We keep getting asked for a push cart for hospital kitchens, wards and storerooms, with two shelves for dishes, pans and cartons. Plan on about 2,000 a year. Each shelf has to take a 600 x 400 mm container, with 430 mm high cartons going on the lower one. Things slide on and off over one long side, and shouldn't wander off the other three. It should carry 400 kg spread evenly, half on each shelf, and weigh no more than 35 kg empty. The upper shelf's surface should sit between 750 and 950 mm, so nobody stoops.

One person moves it, through tight corridors, so it has to turn on the spot and go sideways too. Starting it fully loaded on a hard floor should take no more than 200 N. Short and tall people both push it, so hands should find a comfortable hold anywhere from 950 to 1,100 mm, with knuckles clear of a high load. People also shove and yank at the top of the handle, so allow 250 N there. It has to park inside a bay 950 mm long and 600 mm wide. The front corners mustn't put metal against door frames. It gets washed down with detergent every day and mustn't rust.

We're a sheet-metal and welding shop. We have no paint line, and any press tool has to stay under 60 kg so two people can get it on the machine.

**Design reasoning**

**What 400 kg means at each corner**

Each shelf carries 200 kg, or 1,962 N. With about 20 kg of body above the runners, each leg brings down 420 x 9.81 / 4 = 1,030 N. Uneven floors shift load between the wheels, so I let each one carry a third of the total: (400 + 30) / 3 = 143 kg. The handle sees 250 N each way. The sums below use these figures. The design loads, 454 kg at rest and 300 N on the handle, are set higher as a margin to aim for.

**Four wheels that all swivel**

Two fixed and two swivel casters would track straighter, but could not move sideways. So all four swivel. The bought unit is rated at 180 kg, with a 127 x 32 mm polyurethane-tread wheel trailing 40 mm behind its swivel axis.

I take a rolling resistance of 0.04, so starting needs 430 x 9.81 x 0.04 = 169 N. If resistance rises as the diameter falls, a 100 mm wheel needs about 214 N and misses the limit.

A wheel reaches 40 + 63.5 = 103.5 mm from its axis. With the axes 167 mm either side of the middle, wheels pointing outward make the cart 541 mm wide. They pass under the side frames with 6 mm to spare.

**A thin floor on ribs**

Each shelf is 686 x 457 mm, which leaves finger room round the container. One long edge folds down 38 mm; the other three rise 36 mm above the floor. The floors lie at 312 and 834 mm, leaving 484 mm under the upper shelf's lowered edge.

A bare 2 mm floor, taken as a strip between its long edges, sees 1,962 x 457 / 8 = 112 N·m on 457 mm³, or 245 MPa. That is above the roughly 230 MPa yield of 304 sheet. A 3 mm floor is strong enough, but sags about 8 mm by the same estimate and uses up the whole 35 kg.

I keep 2 mm and put two stiffeners under each shelf, 230 mm apart. Each is an angle of 1.2 mm sheet, 30 mm deep with a 20 mm flange. It takes a third of the load: 654 x 457 / 8 = 37 N·m, over a 30 mm lever and 24 mm² of flange, gives about 51 MPa. The lowered edge hangs 6 mm below the stiffeners, so they cost no loading height.

A drawn tray would avoid corner welds, but its tool would far exceed 60 kg. The shelf is laser-cut and folded, and its two back corners are TIG welded.

**Side frames without a corner joint**

Four legs on a separate base would need a welded joint at each bottom corner, where the frame resists racking. Instead, each side is one length of 29 x 29 x 3 mm angle, bent into a U: two legs and a runner.

One flange lies in the side plane and points away from the shelves. It gives the shelves' laps a flat seat on the legs and forms a skirt below the runner. The other flange faces the shelf ends and becomes a ledge over the casters.

The bend radius is 60 mm at the heel. At 120 mm the bend would reach 282 mm above the floor, past the bottom of the lower shelf's lap at 274 mm, and would run through the caster bolt holes.

The leg's load acts 90 mm outside the outer caster bolts. At the bolt hole, 1,030 x 90 / 600 mm³ would give the bare angle 155 MPa. That is sound at rest, but leaves little reserve for a sill or hard stop, and one free wheel can double it to 310 MPa, past yield. A 4 mm angle would add about 1.7 kg but still reach about 240 MPa.

So a flat strap, 620 x 40 x 3 mm, is welded to the outside of each runner and stands 20 mm above it. The two add 1.2 kg. Strap and angle together have about 1,330 mm³, which gives 70 MPa at rest and 139 MPa with one wheel free. Where the strap ends, 42 mm from the leg's load, the angle alone then sees 2,060 x 42 / 600 = 144 MPa. The skirt still clears the wheels by 6 mm.

Both frames start from one blank, laser-cut and folded to an angle. A shallow die, estimated at 50 kg with its punch, bends both corners. The leg holes are drilled afterwards and make the part right- or left-handed.

**Carrying the wheel's offset**

Cross channels join the runners above each pair of casters. The runner bolts lie 43 mm outside the swivel axis, and an inward-pointing wheel adds its 40 mm trail. At 143 kg on the wheel, the moment is 1,406 N x 83 mm = 117 N·m.

The channel is 127 mm wide and 20 mm deep, in 1.2 mm stainless. Alone it would reach over 400 MPa. A 4 mm folded reinforcement nests inside it, and together they have about 16,000 mm⁴, which brings the flange tips to about 125 MPa. With one wheel free, 215 kg makes that about 188 MPa, still below yield. The reinforcement and the caster bolts are stainless too, because detergent would attack zinc. The reinforcement needs no weld: the caster bolts hold it.

**A handle for different heights**

A crossbar alone offers one hand height. I use one 20 x 3 mm stainless tube with six bends: it rises from the rear legs, steps back, then leans forward and inward to a crossbar at 1,139 mm. The straight grips run from 950 to 1,103 mm. With the whole handle 30 mm higher, they would start at 980 mm and miss the lowest hold. Lowering only the elbow would sharpen two bends and shorten the 87 mm straight between them.

Each end lies in the open hollow of a rear leg, held by two M5 screws 51 mm apart. Their nuts stay 5 mm above a 430 mm carton on the lower shelf. At the upper hole, 125 N x 336 mm on about 365 mm³ gives 115 MPa. A 1.5 mm wall would give about 176 MPa, too near yield for a part that gets yanked.

The bends have a 45 mm radius, over two tube diameters, to suit a rotary-draw bender. Bought plugs close the tube's ends.

**Plastic ahead of the steel**

A polyethylene strip, 152 x 30 x 8 mm, sits on the side of each front leg. It stands 6 mm outside the shelf laps and 12 mm ahead of the leg. It is sawn from extruded strip. Three blind rivets hold it, with their heads sunk in counterbores.

**Putting it together**

Weld the stiffeners to the shelves. Set the lower shelf in a squaring fixture, pass the frames' legs up past its ends, lower the upper shelf in and weld. Each end has 0.5 mm between wall and leg for fitting.

Weld on the runner straps and the channels, then clean and passivate the body; no paint is needed. Turn it over and fit the reinforcements and casters with sixteen M8 bolts and locknuts. Rivet on the bumpers, and screw on the plugged handle last.

**Check against the brief**

The new casters, their brakes and the gussets asked for below aren't in the model yet; it can't be released before they all are.

- 600 x 400 mm container and 430 mm cartons: met, with 682 x 455 mm inside and 484 mm clear.
- Open side and three retained sides: met, with one edge folded down and 36 mm walls on the others.
- 400 kg: met at rest on a level floor by calculation, 70 MPa in the runner and 125 MPa in the cross channels, against a yield of about 230 MPa. Missed on an uneven one: if one wheel hangs free, a centred load rests on the diagonal pair, 430 / 2 = 215 kg each, above the casters' 180 kg rating. The changes may bring the cart to 35 kg, so casters rated for at least 435 / 2 = 218 kg must replace them. How far the frame flexes to share this is to be tested, with a proof load on a first sample.
- Mass: 30.9 kg as modelled. The heavier casters, brakes and gussets may add 4.1 kg between them, still to be checked.
- Upper shelf height: met, 834 mm in a range of 750 to 950 mm.
- Turning and moving sideways: met, as all four casters swivel freely under the frames.
- Starting force: 169 N calculated, to be tested.
- Grips from 950 to 1,100 mm: met, 950 to 1,103 mm.
- Knuckles clear of a high load: the grips stand 47 to 86 mm behind the shelf's end, but the crossbar only about 37 mm. To be tested with gloves.
- 250 N on the handle: missed at the shelf corners. The tube takes it at 115 MPa if both sides share it. A yank on one side could reach 250 x 336 / 365 = 230 MPa, right at yield, so the crossbar's help has to be worked out, and the wall thickened if that falls short. With the wheels chocked and the shelves full, I estimate local peaks just above yield at the corners by the lowered edge; to be tested. These corners need gussets, still to be sized to bring the peaks below yield. If its wheels catch, an empty cart tips first, at about 303 N x 192 / 1,139 = 51 N. Withstanding 250 N would take wheels 940 mm from the middle, which the bay rules out, so the buyer must be asked whether an empty cart has to.
- Parking bay: met before brake pedals are added, 836 mm long and 541 mm wide at worst, against 950 x 600 mm.
- Door frames: met for upright frames, with plastic 5 mm outside the widest steel and 12 mm ahead of the legs. Low obstacles can still meet steel.
- Rust: missed by the casters. The body, the reinforcements and the bolts are stainless, but the casters rely on zinc, which detergent attacks. They must become stainless too, at a higher price.
- Tool under 60 kg: met on the 50 kg estimate for the frames' die. The runner straps are flat and need none.
- 2,000 a year: not shown. The folding and welding hours per cart have to be worked out against the shop's capacity.

The outer caster bolts sit only 9 mm from the channels' ends, so the steel left there has to be calculated for sideways knocks. The spot welds leave visible dents. With the casters turned inward, the wheels stand only 127 mm from the middle, so a box of about 39 kg with its weight over the open edge can tip an empty cart. There are no brakes, so the cart must park on level floor. The two open-side casters must get brakes that also lock the swivel, only with the wheel outward, 207 mm from the middle; tipping then takes 30.9 x 207 / 21.5 = 298 kg. Pedal room has to be checked, both in the bay and under the runners as the casters swing, and so does whether a stainless caster for 218 kg comes with such a lock.

design.py (build123d, millimetres) builds the pieces and their assembly, and ends with product, the parts list, where each made piece names the folder of its shop programs. Its other words: bodies: what moves as one, the first standing still; joins: how the copies of a body hold; joints: a tree, each at 0 in the pose drawn; flexible: thin and springy; rolls: how it runs on the floor; order: each copy with the way it comes from, and how far; show: about six seconds of the product at work; set: formed after fitting; along: threaded on before the wire is fixed; carries: the load of its use; yearly: how many are made in a year; spec: the ratings, loads, sizes and flows of such a product.

FILE: design.py
"""Stainless two-shelf utility cart, 454 kg. The handle is at -x, the shelves' lowered edges at -y."""
from build123d import *


# Shelves
SHELF_L, SHELF_W, SHELF_T = 686, 457, 2
SHELF_R = 2  # inside radius of the folds
EDGE_H = 38  # raised and lowered edges, outside
CLEAR_H = 484  # a 19 in box passes under the upper shelf's lowered edge
UPPER_Z = 834  # shelf floors
LOWER_Z = UPPER_Z - EDGE_H - CLEAR_H
LAP = 28  # the lowered edge laps the near legs
BACK_LAP = 25  # the back wall laps the far legs, and leaves them a land for the weld
SEAM, GROOVE_TAPER = 0.2, 12  # the mitred back corners are TIG welded shut; a groove outside takes the filler
SPOT_D, SPOT_DEPTH, SPOT_PITCH = 6, 0.2, 14  # dents that the spot welder leaves in the laps
SIDE_Y = SHELF_W / 2 - SHELF_T  # outer faces of the frames
FOLD_R = SHELF_R + SHELF_T  # outside
FLOOR_X, FLOOR_Y = SHELF_L / 2 - FOLD_R, SHELF_W / 2 - FOLD_R  # the floor is flat between the folds
SPOT_X, SPOT_Z = (SHELF_L + LAP) / 2, -EDGE_H / 2

# Stiffeners, two angles across the underside of each shelf, with the flange at the bottom
STIFFENER_W, STIFFENER_H, STIFFENER_PITCH, STIFFENER_TIP_R = 20, 30, 230, 6
NOSE_L, NOSE_H = 30, 12  # the web tapers to a nose that cradles the back fold
NOSE_Y = SIDE_Y + SHELF_T / 2  # under the middle of the back wall
FLANGE_END = NOSE_Y - NOSE_L
THIN_T, THIN_R = 1.2, 2  # sheet and inside radius of stiffeners and channels

# Casters: standard 3-1/8 x 4-1/8 in top plate, bolts at 2-3/8 x 3-3/8 in
CASTER_X, CASTER_Y, CASTER_H, TRAIL = 232, 167, 154, 40
PLATE_X, PLATE_Y, PLATE_T, PLATE_R = 80, 105, 3, 8
BOLT_X, BOLT_Y, BOLT_HOLE = 60, 86, 9
RACE_D, RACE_H, KINGPIN_D, CUP_D, CUP_H = 60, 10, 12, 40, 4  # swivel bearing
FORK_W, FORK_T, SKIRT_H, EYE_R = 44, 3, 15, 13
AXLE_D, AXLE_FLATS, AXLE_HEAD = 9.5, 14, 5.5  # 3/8 in bolt
FLUTE_X, FLUTE_R, FLUTE_DEPTH = 26, 5, 1.2
WHEEL_D, WHEEL_W, TREAD_CROWN, TREAD_R = 127, 32, 4, 6
CORE_D, BOSS_D, HUB_D, WEB_T = 98, 44, 26, 10
PLAY = 0.2  # of kingpin and wheel
AXLE_Z = WHEEL_D / 2 - CASTER_H  # below the top of the plate

# Cross channels, each with a reinforcement nested in it
CHANNEL_L, CHANNEL_W, CHANNEL_H = 438, 127, 20
LINER_W, LINER_H, LINER_T, LINER_R = 123, CHANNEL_H - THIN_T, 4, 4  # reinforcement
CHANNEL_Z = CASTER_H + LINER_T + THIN_T  # top face

# U-frames
ANGLE_W, ANGLE_T, HEEL_R = 29, 3, 4  # formed angle, with its inside radius
FRAME_R = 60  # inside of the U
NECK_DEPTH, NECK_SLOPE = 5, 20  # the inner flange narrows through each bend
FIT = 0.5  # between leg and end wall, closed by the weld
LEG_X = SHELF_L / 2 + FIT
RUNNER_Z = CHANNEL_Z + ANGLE_T
LEG_H = UPPER_Z + EDGE_H - RUNNER_Z
TIP_R, INNER_TIP_R = 8, 3  # top corners of each leg

# Runner straps, one welded to the outside of each frame, half above the runner
STRAP_L, STRAP_H, STRAP_T, STRAP_R = 620, 40, 3, 6  # they reach into the bends, where the angle alone is enough

# Handle
TUBE_D, HANDLE_R = 20, 45
TUBE_T = 3  # bears a full pull at the upper holes, and the screws' squeeze
HANDLE_X, HANDLE_Y, HANDLE_Z = -(LEG_X + ANGLE_T + TUBE_D / 2), 211, 712  # the tube's ends
KNEE_H = 119  # here it leaves the legs
ELBOW_BACK, ELBOW_H = 89, 214  # foot of the upright grips
BAR_BACK, BAR_Y, BAR_H = 34, 175, 427  # crossbar
SCREW_HEIGHTS = (40, 91)  # above the tube's ends; the nuts clear a 430 mm carton
TUBE_HOLE, SCREW_HOLE = 5.3, 5.5  # for M5, in tube and leg
PLUG_HEAD = 3
PLUG_DEPTH, PLUG_RIB_PITCH, PLUG_GRIP = 11, 2.5, 0.6  # thin ribs, larger than the bore by the grip, fold as it goes in

# Bumpers
BUMPER_L, BUMPER_W, BUMPER_T, BUMPER_R = 152, 30, 8, 1
RIVET_X, BUMPER_Z = 364, 691  # middle rivet
BUMPER_OFFSET = 6  # the strip's middle lies ahead of the rivets
RIVET_D, RIVET_HEAD, RIVET_BULB, RIVET_PITCH = 4, 8.4, 5.8, 60
RIVET_HOLE, BUMPER_HOLE = 4.1, 4.5  # the plastic has room to grow
RECESS_D, RECESS_DEPTH = 10, 3.5
RIVET_GRIP = BUMPER_T - RECESS_DEPTH + ANGLE_T


def folded_section(plane, corners, thickness, radius):
    """Section of folded sheet; the corners lie on its middle line."""
    with BuildSketch(plane) as section:
        with BuildLine():
            FilletPolyline(*corners, radius=radius + thickness / 2)
        trace(line_width=thickness)
    return section.sketch


def tray_block(radius):
    """What the floor and the three raised edges enclose, out to that radius of their folds."""
    with BuildPart() as block:
        with Locations((0, -FLOOR_Y, SHELF_R - radius)):
            Box(2 * (FLOOR_X + radius), 2 * FLOOR_Y + radius, EDGE_H - FOLD_R + radius, align=(Align.CENTER, Align.MIN, Align.MIN))
        fillet(block.edges().group_by(Axis.Z)[0].sort_by(Axis.Y)[1:], radius)
    return block.part


def make_shelf():
    """Origin: on top of the floor, midway between the frames."""
    mid = SHELF_T / 2
    side = SIDE_Y + mid
    with BuildPart() as shelf:
        add(tray_block(FOLD_R))
        add(tray_block(SHELF_R), mode=Mode.SUBTRACT)
        with BuildSketch(Plane.XY.offset(SHELF_R)):  # weld grooves, where the folds meet
            with Locations((0, SHELF_W / 2)), GridLocations(SHELF_L, 0, 2, 1):
                Rectangle(2 * (SHELF_T + SEAM), 2 * (SHELF_T + SEAM))
        extrude(amount=-FOLD_R, taper=-GROOVE_TAPER, mode=Mode.SUBTRACT)
        lowered_edge = [(-side, -EDGE_H), (-side, -mid), (0, -mid)]
        extrude(folded_section(Plane.YZ, lowered_edge, SHELF_T, SHELF_R), FLOOR_X, both=True)
        with Locations((0, -side, -FOLD_R)):  # laps of the lowered edge
            Box(SHELF_L + 2 * LAP, SHELF_T, EDGE_H - FOLD_R, align=(Align.CENTER, Align.CENTER, Align.MAX))
        with Locations((0, side, SHELF_R)):  # laps of the back wall
            Box(SHELF_L + 2 * BACK_LAP, SHELF_T, EDGE_H - FOLD_R, align=(Align.CENTER, Align.CENTER, Align.MIN))
        with BuildSketch(Plane.XZ.offset(SHELF_W / 2)):
            with Locations((0, SPOT_Z)), GridLocations(2 * SPOT_X, SPOT_PITCH, 2, 2):
                Circle(SPOT_D / 2)
        extrude(amount=-SPOT_DEPTH, mode=Mode.SUBTRACT)
    return shelf.part


def stiffener_web():
    """The web above its fold. It fits the shelf's underside from the lowered edge to the back wall."""
    foot = THIN_T + THIN_R - STIFFENER_H
    with BuildSketch() as web:
        Polygon((-SIDE_Y, 0), (-SIDE_Y, foot), (FLANGE_END, foot), (NOSE_Y, -NOSE_H), (NOSE_Y, FOLD_R), (FLOOR_Y, FOLD_R), (FLOOR_Y, 0), align=None)
        fillet(web.vertices().sort_by_distance((-SIDE_Y, 0, 0))[0], SHELF_R)
        fillet(web.vertices().sort_by_distance((NOSE_Y, -NOSE_H, 0))[0], STIFFENER_TIP_R)
        with Locations((FLOOR_Y, FOLD_R)):
            Circle(FOLD_R, mode=Mode.SUBTRACT)
    return web.sketch


def make_stiffener():
    """Origin: middle of the web's top edge; the flange points to +x."""
    mid = THIN_T / 2
    with BuildPart() as stiffener:
        corners = [(0, -NOSE_H), (0, mid - STIFFENER_H), (STIFFENER_W - mid, mid - STIFFENER_H)]
        extrude(folded_section(Plane.XZ.offset(SIDE_Y), corners, THIN_T, THIN_R), SIDE_Y + FLANGE_END, dir=(0, 1, 0))
        fillet(stiffener.edges().filter_by(Axis.Z).group_by(Axis.X)[-1].sort_by(Axis.Y)[-1], STIFFENER_TIP_R)
        extrude(Plane.YZ * stiffener_web(), mid, both=True)
    return stiffener.part


def channel(width, height, thickness, radius):
    """Open downward, with the bolt holes of two casters. Origin: middle of the top face."""
    mid = thickness / 2
    side = width / 2 - mid
    with BuildPart() as part:
        corners = [(-side, -height), (-side, -mid), (side, -mid), (side, -height)]
        extrude(folded_section(Plane.XZ, corners, thickness, radius), CHANNEL_L / 2, both=True)
        with GridLocations(0, 2 * CASTER_Y, 1, 2), GridLocations(BOLT_X, BOLT_Y, 2, 2):
            Hole(BOLT_HOLE / 2)
    return part.part


def make_cross_channel():
    return channel(CHANNEL_W, CHANNEL_H, THIN_T, THIN_R)


def make_reinforcement():
    return channel(LINER_W, LINER_H, LINER_T, LINER_R)


# Holes of the right frame: places, axis, diameter
RUNNER_HOLES = [(x + dx, SIDE_Y - CASTER_Y - BOLT_Y / 2, 0) for x in (-CASTER_X, CASTER_X) for dx in (-BOLT_X / 2, BOLT_X / 2)]
HANDLE_HOLES = [(-LEG_X, SIDE_Y - HANDLE_Y, HANDLE_Z + h - RUNNER_Z) for h in SCREW_HEIGHTS]
RIVET_HOLES = [(RIVET_X, 0, BUMPER_Z + k * RIVET_PITCH - RUNNER_Z) for k in (-1, 0, 1)]
FRAME_HOLES = [(RUNNER_HOLES, "Z", BOLT_HOLE), (HANDLE_HOLES, "X", SCREW_HOLE), (RIVET_HOLES, "Y", RIVET_HOLE)]


def angle_section(plane):
    """The frames' angle; the heel lies on the origin, the flanges run to -x and +y."""
    mid = ANGLE_T / 2
    return folded_section(plane, [(-ANGLE_W, mid), (-mid, mid), (-mid, ANGLE_W)], ANGLE_T, HEEL_R)


def make_right_frame():
    """Two legs and a runner in one length of angle. Origin: middle of the runner's heel."""
    with BuildPart() as frame:
        with BuildLine(Plane.XZ):
            FilletPolyline((-LEG_X, LEG_H), (-LEG_X, 0), (LEG_X, 0), (LEG_X, LEG_H), radius=FRAME_R)
        sweep(angle_section(Plane((-LEG_X, 0, LEG_H))))
        tips = frame.edges().filter_by(Axis.Y).group_by(Axis.Z)[-1].sort_by(Axis.X)
        fillet([tips[0], tips[-1]], TIP_R)
        fillet(frame.edges().filter_by(Axis.X).group_by(Axis.Z)[-1].group_by(Axis.Y)[-1], INNER_TIP_R)
        with BuildSketch(Plane.XZ.offset(-ANGLE_W)):  # necks
            with GridLocations(2 * LEG_X, 0, 2, 1):
                Rectangle(2 * FRAME_R, 2 * FRAME_R)
        extrude(amount=NECK_DEPTH, taper=90 - NECK_SLOPE, mode=Mode.SUBTRACT)
        facing = {"X": (1, 0, 0), "Y": (0, -1, 0), "Z": (0, 0, 1)}  # the angle's outer faces
        for places, axis, d in FRAME_HOLES:
            with Locations(*[Plane(place, z_dir=facing[axis]) for place in places]):
                Hole(d / 2, ANGLE_T)
    return frame.part


def make_left_frame():
    return mirror(make_right_frame(), Plane.XZ)


def make_runner_strap():
    """Origin: middle of the face that lies on the frame."""
    with BuildPart() as strap:
        with BuildSketch(Plane.XZ):
            RectangleRounded(STRAP_L, STRAP_H, STRAP_R)
        extrude(amount=STRAP_T)
    return strap.part


HANDLE_SIDE = [(0, HANDLE_Y, 0), (0, HANDLE_Y, KNEE_H), (-ELBOW_BACK, HANDLE_Y, ELBOW_H), (-BAR_BACK, BAR_Y, BAR_H)]
HANDLE_PATH = HANDLE_SIDE + [(x, -y, z) for x, y, z in reversed(HANDLE_SIDE)]


def make_handle():
    """Origin: midway between the tube's ends."""
    with BuildPart() as handle:
        with BuildLine():
            FilletPolyline(*HANDLE_PATH, radius=HANDLE_R)
        with BuildSketch(Plane(HANDLE_PATH[0])):
            Circle(TUBE_D / 2)
            Circle(TUBE_D / 2 - TUBE_T, mode=Mode.SUBTRACT)
        sweep()
        with BuildSketch(Plane.YZ):
            with Locations(*[(y, h) for y in (-HANDLE_Y, HANDLE_Y) for h in SCREW_HEIGHTS]):
                Circle(TUBE_HOLE / 2)
        extrude(amount=TUBE_D, both=True, mode=Mode.SUBTRACT)
    return handle.part


def make_tube_plug():
    """Origin: on the tube's end, with the ribs above it."""
    bore = TUBE_D / 2 - TUBE_T
    with BuildPart() as plug:
        Cylinder(TUBE_D / 2, PLUG_HEAD, align=(Align.CENTER, Align.CENTER, Align.MAX))
        fillet(plug.edges().sort_by(Axis.Z)[0], PLUG_HEAD / 2)
        Cylinder(bore - 1, PLUG_DEPTH, align=(Align.CENTER, Align.CENTER, Align.MIN))
        with Locations(*[(0, 0, k * PLUG_RIB_PITCH) for k in (1, 2, 3, 4)]):
            Cylinder(bore + PLUG_GRIP / 2, 0.6)
        Cylinder(bore - 2, PLUG_DEPTH, align=(Align.CENTER, Align.CENTER, Align.MIN), mode=Mode.SUBTRACT)
    return plug.part


def make_bumper():
    """Origin: the middle rivet hole, on the face that lies on the leg; the length runs along y."""
    with BuildPart() as bumper:
        with BuildSketch(Plane.XZ):
            with Locations((BUMPER_OFFSET, BUMPER_T / 2)):
                RectangleRounded(BUMPER_W, BUMPER_T, BUMPER_R)
        extrude(amount=BUMPER_L / 2, both=True)
        with Locations((0, 0, BUMPER_T)), GridLocations(0, RIVET_PITCH, 1, 3):
            CounterBoreHole(BUMPER_HOLE / 2, RECESS_D / 2, RECESS_DEPTH)
    return bumper.part


def make_caster_plate():
    """Origin of plate and fork: on the swivel axis, at the top of the plate."""
    with BuildPart() as plate:
        with BuildSketch():
            RectangleRounded(PLATE_X, PLATE_Y, PLATE_R)
            with GridLocations(BOLT_X, BOLT_Y, 2, 2):
                Circle(BOLT_HOLE / 2, mode=Mode.SUBTRACT)
        extrude(amount=-PLATE_T)
        with BuildSketch(Plane.XY.offset(-PLATE_T)):  # upper ball race
            Circle(RACE_D / 2)
        extrude(amount=-RACE_H)
        with BuildSketch(Plane.XY.offset(-PLATE_T - RACE_H)):  # kingpin
            Circle(KINGPIN_D / 2)
        extrude(amount=-FORK_T - PLAY)
        with BuildSketch(Plane.XY.offset(-PLATE_T - RACE_H - FORK_T - PLAY)):  # lower race cup
            Circle(CUP_D / 2)
        extrude(amount=-CUP_H)
    return plate.part


def make_caster_fork():
    crown = -PLATE_T - RACE_H
    with BuildPart() as fork:
        with BuildSketch(Plane.XY.offset(crown)) as plan:  # a drawn cup that runs out into two flat legs
            Circle(RACE_D / 2)
            Rectangle(2 * TRAIL, FORK_W, align=(Align.MAX, Align.CENTER))
            fillet(plan.vertices().group_by(Axis.X)[1], 2 * FORK_T)
        extrude(amount=-CASTER_H)
        with BuildSketch(Plane.XY.offset(crown - FORK_T)):
            offset(plan.sketch_local, -FORK_T)
        extrude(amount=-CASTER_H, mode=Mode.SUBTRACT)
        with BuildSketch(Plane.XZ):  # side outline
            with Locations((-TRAIL, AXLE_Z)):
                Circle(EYE_R)
            with Locations((-TRAIL, crown)):
                Rectangle(TRAIL + RACE_D / 2 + FORK_T, SKIRT_H, align=(Align.MIN, Align.MAX))
            make_hull()
        extrude(amount=RACE_D, both=True, mode=Mode.INTERSECT)
        with BuildSketch(Plane.XY.offset(crown)):  # a stiffening flute down each leg
            with Locations((-FLUTE_X, 0)), GridLocations(0, FORK_W + 2 * (FLUTE_R - FLUTE_DEPTH), 1, 2):
                Circle(FLUTE_R)
        extrude(amount=-CASTER_H, mode=Mode.SUBTRACT)
        Hole(KINGPIN_D / 2 + PLAY / 2)
        axle = Plane.XZ.shift_origin((-TRAIL, 0, AXLE_Z))
        with BuildSketch(axle.offset(-FORK_W / 2)):  # axle bolt
            Circle(AXLE_D / 2)
        extrude(amount=FORK_W + AXLE_HEAD + 4)
        for way in (-1, 1):  # its head and its nut
            with BuildSketch(axle.offset(way * FORK_W / 2)):
                RegularPolygon(AXLE_FLATS / 2, 6, major_radius=False)
            extrude(amount=way * AXLE_HEAD)
        with BuildSketch(axle.offset(FORK_W / 2)):  # the nut's locking collar
            Circle(0.45 * AXLE_FLATS)
        extrude(amount=AXLE_HEAD + 2)
    return fork.part


def make_caster_wheel():
    """The dished core. Origin of core and tread: middle of the wheel, axle along y."""
    bore, rim, half, hub = (AXLE_D + PLAY) / 2, CORE_D / 2, WHEEL_W / 2, FORK_W / 2 - FORK_T - PLAY
    step = half - 3
    with BuildPart() as wheel:
        with BuildSketch() as section:
            Polygon((bore, 0), (rim, 0), (rim, half - 1), (rim - 3, half - 1), (rim - 3, step), (rim - 6, step),  # stepped rim
                    (rim - 9, WEB_T / 2), (BOSS_D / 2 + 3, WEB_T / 2),  # web
                    (BOSS_D / 2, step), (HUB_D / 2, step), (HUB_D / 2, hub), (bore, hub), align=None)  # boss and spacer
            fillet(section.vertices().filter_by_position(Axis.X, BOSS_D / 2, rim - 9), 3)
            mirror(about=Plane.XZ)
        revolve(axis=Axis.Y)
    return wheel.part


def make_caster_tread():
    rim, half, shoulder = CORE_D / 2, WHEEL_W / 2, WHEEL_D / 2 - TREAD_CROWN
    with BuildPart() as tread:
        with BuildSketch() as section:
            with BuildLine():
                Polyline((shoulder, -half), (rim, -half), (rim, half), (shoulder, half))
                ThreePointArc((shoulder, half), (WHEEL_D / 2, 0), (shoulder, -half))
            make_face()
            fillet(section.vertices().group_by(Axis.X)[-1], TREAD_R)
        revolve(axis=Axis.Y)
    return tread.part


def make_hex_bolt(d=8, length=25, flats=13, head=5.3):
    """ISO 4017."""
    with BuildPart() as bolt:
        with BuildSketch():
            RegularPolygon(flats / 2, 6, major_radius=False)
        extrude(amount=head)
        Cone(flats / 2 + head, flats / 2, head, align=(Align.CENTER, Align.CENTER, Align.MIN), mode=Mode.INTERSECT)
        Cylinder(d / 2, length, align=(Align.CENTER, Align.CENTER, Align.MAX))
    return bolt.part


def make_locknut(d, flats, hexagon, height):
    """ISO 7040, with a nylon insert."""
    with BuildPart() as nut:
        with BuildSketch():
            RegularPolygon(flats / 2, 6, major_radius=False)
        extrude(amount=hexagon)
        with BuildSketch():
            Circle(0.45 * flats)
        extrude(amount=height)
        Hole(d / 2)
    return nut.part


def make_pan_screw(d=5, length=35, head_d=9.5, head=3.7):
    """ISO 7045."""
    with BuildPart() as screw:
        Cylinder(head_d / 2, head, align=(Align.CENTER, Align.CENTER, Align.MIN))
        fillet(screw.edges().sort_by(Axis.Z)[-1], 2)
        with BuildSketch(Plane.XY.offset(head)):  # cross recess
            Rectangle(d, 1)
            Rectangle(1, d)
        extrude(amount=-2.5, mode=Mode.SUBTRACT)
        Cylinder(d / 2, length, align=(Align.CENTER, Align.CENTER, Align.MAX))
    return screw.part


def make_rivet():
    """Blind rivet, with its tail bulged behind the leg. Origin: under the head."""
    shank, bore, head, tail = RIVET_D / 2, 1.2, RIVET_HEAD / 2, -RIVET_GRIP
    with BuildPart() as rivet:
        with BuildSketch(Plane.XZ):
            Polygon((0, 0), (bore, 0), (bore, 1.7), (shank + 0.5, 1.4), (head, 0.6), (head, 0), (shank, 0), (shank, tail),
                    (RIVET_BULB / 2, tail - 0.7), (RIVET_BULB / 2, tail - 2), (shank, tail - 4), (0, tail - 5), align=None)
        revolve(axis=Axis.Z)
    return rivet.part


CORNERS = {"rear right": (-CASTER_X, -CASTER_Y), "rear left": (-CASTER_X, CASTER_Y),
           "front right": (CASTER_X, -CASTER_Y), "front left": (CASTER_X, CASTER_Y)}

if __name__ == "__main__":
    shelf, stiffener, bumper, plug = make_shelf(), make_stiffener(), make_bumper(), make_tube_plug()
    cross_channel, reinforcement, strap = make_cross_channel(), make_reinforcement(), make_runner_strap()
    plate, fork, wheel, tread = make_caster_plate(), make_caster_fork(), make_caster_wheel(), make_caster_tread()
    bolt, bolt_nut = make_hex_bolt(), make_locknut(8, 13, 6.8, 9.2)
    screw, screw_nut, rivet = make_pan_screw(), make_locknut(5, 8, 4.7, 6.2), make_rivet()

    stiffeners = [Location((way * STIFFENER_PITCH / 2, 0, z - SHELF_T)) for z in (LOWER_Z, UPPER_Z) for way in (-1, 1)]
    casters = [Location((x, y, CASTER_H)) for x, y in CORNERS.values()]
    wheels = [caster * Location((-TRAIL, 0, AXLE_Z)) for caster in casters]
    bolts = [(x + i * BOLT_X / 2, y + j * BOLT_Y / 2) for x, y in CORNERS.values() for i in (-1, 1) for j in (-1, 1)]
    screws = [(y, HANDLE_Z + h) for y in (-HANDLE_Y, HANDLE_Y) for h in SCREW_HEIGHTS]
    bumpers = [Location((RIVET_X, way * SIDE_Y, BUMPER_Z), (-90 * way, 0, 0)) for way in (-1, 1)]
    rivets = [place * Location((0, k * RIVET_PITCH, BUMPER_T - RECESS_DEPTH)) for place in bumpers for k in (-1, 0, 1)]

    assembly = Compound(children=[
        Location((0, -SIDE_Y, RUNNER_Z)) * make_right_frame(),  # Right frame-1
        Location((0, SIDE_Y, RUNNER_Z)) * make_left_frame(),  # Left frame-1
        *[Location((0, way * SIDE_Y, RUNNER_Z), (0, 0, 90 + 90 * way)) * strap for way in (-1, 1)],  # Runner strap
        *[Location((0, 0, z)) * shelf for z in (LOWER_Z, UPPER_Z)],  # Shelf
        *[place * stiffener for place in stiffeners],  # Stiffener
        *[Location((x, 0, CHANNEL_Z)) * cross_channel for x in (-CASTER_X, CASTER_X)],  # Cross channel
        *[Location((x, 0, CHANNEL_Z - THIN_T)) * reinforcement for x in (-CASTER_X, CASTER_X)],  # Reinforcement
        *[place * plate for place in casters],  # Caster plate
        *[place * fork for place in casters],  # Caster fork
        *[place * wheel for place in wheels],  # Caster wheel
        *[place * tread for place in wheels],  # Caster tread
        *[Location((x, y, RUNNER_Z if abs(y) > CASTER_Y else CHANNEL_Z)) * bolt for x, y in bolts],  # Caster bolt
        *[Location((x, y, CASTER_H - PLATE_T), (180, 0, 0)) * bolt_nut for x, y in bolts],  # Caster locknut
        Location((HANDLE_X, 0, HANDLE_Z)) * make_handle(),  # Handle-1
        *[Location((HANDLE_X, y, HANDLE_Z)) * plug for y in (-HANDLE_Y, HANDLE_Y)],  # Tube plug
        *[Location((HANDLE_X - TUBE_D / 2, y, z), (0, -90, 0)) * screw for y, z in screws],  # Handle screw
        *[Location((-LEG_X, y, z), (0, 90, 0)) * screw_nut for y, z in screws],  # Handle locknut
        *[place * bumper for place in bumpers],  # Bumper
        *[place * rivet for place in rivets],  # Bumper rivet
    ])


def copies(piece, count, first=1):
    return [f"{piece}-{n}" for n in range(first, first + count)]


CASTER = "swivel castor, top plate 105 x 80, 127 x 32 polyurethane, ball bearing, 180 kg"  # three carry cart and load
STAINLESS = {"material": "stainless steel 304", "finish": "stainless steel"}
NUMBERED = list(enumerate(CORNERS.items(), 1))
RATED_N = 4450  # 454 kg, half on each shelf
HAND_N = 300

product = {
    "name": "Stainless two-shelf utility cart",
    "yearly": 2000,

    "pieces": {
        "Right frame": {"folder": "right_frame", **STAINLESS},
        "Left frame": {"folder": "left_frame", **STAINLESS},
        "Shelf": {"folder": "shelf", **STAINLESS},
        "Stiffener": {"folder": "stiffener", **STAINLESS},
        "Cross channel": {"folder": "cross_channel", **STAINLESS},
        "Reinforcement": {"folder": "reinforcement", **STAINLESS},
        "Runner strap": {"folder": "runner_strap", **STAINLESS},
        "Handle": {"folder": "handle", **STAINLESS},
        "Bumper": {"folder": "bumper", "material": "HDPE", "finish": "#3aa5e6 plastic"},
        "Caster plate": {"bought": CASTER, "material": "zinc steel", "finish": "zinc steel", "grams": 300},
        "Caster fork": {"bought": CASTER, "material": "zinc steel", "finish": "zinc steel", "grams": 330},
        "Caster wheel": {"bought": CASTER, "material": "PP", "finish": "#a39a78 plastic", "grams": 170},
        "Caster tread": {"bought": CASTER, "material": "polyurethane", "finish": "black rubber", "grams": 170},
        "Caster bolt": {"bought": "ISO4017 M8x25", **STAINLESS},
        "Caster locknut": {"bought": "ISO7040 M8", **STAINLESS},
        "Tube plug": {"bought": "ribbed plug for tube dia. 20 x 3", "material": "polyethylene", "finish": "black plastic", "grams": 1.3, "flexible": True},  # only its ribs and sleeve bend
        "Handle screw": {"bought": "ISO7045 M5x35", **STAINLESS},
        "Handle locknut": {"bought": "ISO7040 M5", **STAINLESS},
        "Bumper rivet": {"bought": "blind rivet 4 x 12, dome, stainless, grip 6.5 to 8.5", **STAINLESS, "grams": 1.7, "set": True},
    },
    "bodies": {
        "body": ["Right frame-1"],
        **{f"{name} fork": [f"Caster fork-{n}"] for n, (name, _) in NUMBERED},
        **{f"{name} wheel": [f"Caster wheel-{n}", f"Caster tread-{n}"] for n, (name, _) in NUMBERED},
    },
    "joins": [
        # TIG seams round all four laps and up the end walls; spot welds on the near laps and the channels
        *[[piece, frame, "weld"] for piece in copies("Shelf", 2) + copies("Cross channel", 2) for frame in ("Right frame-1", "Left frame-1")],
        # TIG stitches along each web's top edge, and seams at its ends, on the lowered edge and the back fold
        *[[piece, f"Shelf-{n}", "weld"] for n in (1, 2) for piece in copies("Stiffener", 2, 2 * n - 1)],
        # TIG seams round each strap's lap, the upper one in the groove over the runner's heel
        ["Runner strap-1", "Right frame-1", "weld"],
        ["Runner strap-2", "Left frame-1", "weld"],
        *[[piece, "Handle-1", "press"] for piece in copies("Tube plug", 2)],
    ],
    "joints": [
        *[{"name": f"{name} swivel", "type": "hinge", "on": "body", "moves": f"{name} fork", "at": [x, y, CASTER_H], "axis": [0, 0, 1]}
          for name, (x, y) in CORNERS.items()],
        *[{"name": f"{name} axle", "type": "hinge", "on": f"{name} fork", "moves": f"{name} wheel", "at": [x - TRAIL, y, WHEEL_D / 2], "axis": [0, 1, 0]}
          for name, (x, y) in CORNERS.items()],
    ],
    "rolls": {"along": [1, 0, 0], "wheels": [[f"{name} axle", f"Caster tread-{n}"] for n, (name, _) in NUMBERED]},
    "order": [
        {"group": "lower shelf", "steps": [{"put": ["Shelf-1"]}, {"put": copies("Stiffener", 2), "from": [0, 0, -1], "travel": 50}]},
        {"group": "upper shelf", "steps": [{"put": ["Shelf-2"]}, {"put": copies("Stiffener", 2, 3), "from": [0, 0, -1], "travel": 50}]},
        # The fixture holds the shelves at their heights and clamps the legs out against the laps; its pins align the bolt holes
        {"put": ["@lower shelf"]},
        {"put": ["Right frame-1"], "path": [[0, 20, 0], [0, 0, -620]]},
        {"put": ["Left frame-1"], "path": [[0, -20, 0], [0, 0, -620]]},
        {"put": ["@upper shelf"], "from": [0, 0, 1], "travel": 90},
        {"put": ["Runner strap-1"], "from": [0, -1, 0], "travel": 20},
        {"put": ["Runner strap-2"], "from": [0, 1, 0], "travel": 20},
        {"put": copies("Cross channel", 2), "from": [0, 0, -1], "travel": 50},
        {"put": copies("Reinforcement", 2), "from": [0, 0, -1], "travel": 50},
        *[{"put": [f"Caster {part}-{n}" for part in ("plate", "fork", "wheel", "tread")], "from": [0, 0, -1], "travel": 50} for n, _ in NUMBERED],
        # The bolts pass over the runner straps, then drop into their holes
        {"put": copies("Caster bolt", 4) + copies("Caster bolt", 4, 9), "path": [[0, 0, 60], [0, -150, 0]]},
        {"put": copies("Caster bolt", 4, 5) + copies("Caster bolt", 4, 13), "path": [[0, 0, 60], [0, 150, 0]]},
        {"put": copies("Caster locknut", 16), "from": [0, 0, -1], "travel": 20},
        {"put": ["Bumper-1"], "from": [0, -1, 0], "travel": 20},
        {"put": copies("Bumper rivet", 3), "from": [0, -1, 0], "travel": 25},
        {"put": ["Bumper-2"], "from": [0, 1, 0], "travel": 20},
        {"put": copies("Bumper rivet", 3, 4), "from": [0, 1, 0], "travel": 25},
        {"group": "handle", "steps": [{"put": ["Handle-1"]}, {"put": copies("Tube plug", 2), "from": [0, 0, -1], "travel": 20}]},
        {"put": ["@handle"], "from": [-1, 0, 0], "travel": 50},
        {"put": copies("Handle screw", 4), "from": [-1, 0, 0], "travel": 40},
        {"put": copies("Handle locknut", 4), "from": [1, 0, 0], "travel": 15},
    ],
    "show": [
        {"move": {"roll": 400}, "seconds": 2},
        {"move": {f"{name} swivel": 360 for name in CORNERS}, "seconds": 2.5},
        {"move": {"roll": 800}, "seconds": 2},
    ],
    "carries": [{"on": copies("Shelf", 2), "newtons": RATED_N}],
    "spec": {
        "size": [836, 469, 1150],
        "grams": 30900,
        "loads": [{"on": "Handle-1", "newtons": HAND_N, "way": [way, 0, 0], "at": [HANDLE_X - BAR_BACK, 0, HANDLE_Z + BAR_H]} for way in (1, -1)],
    },
}
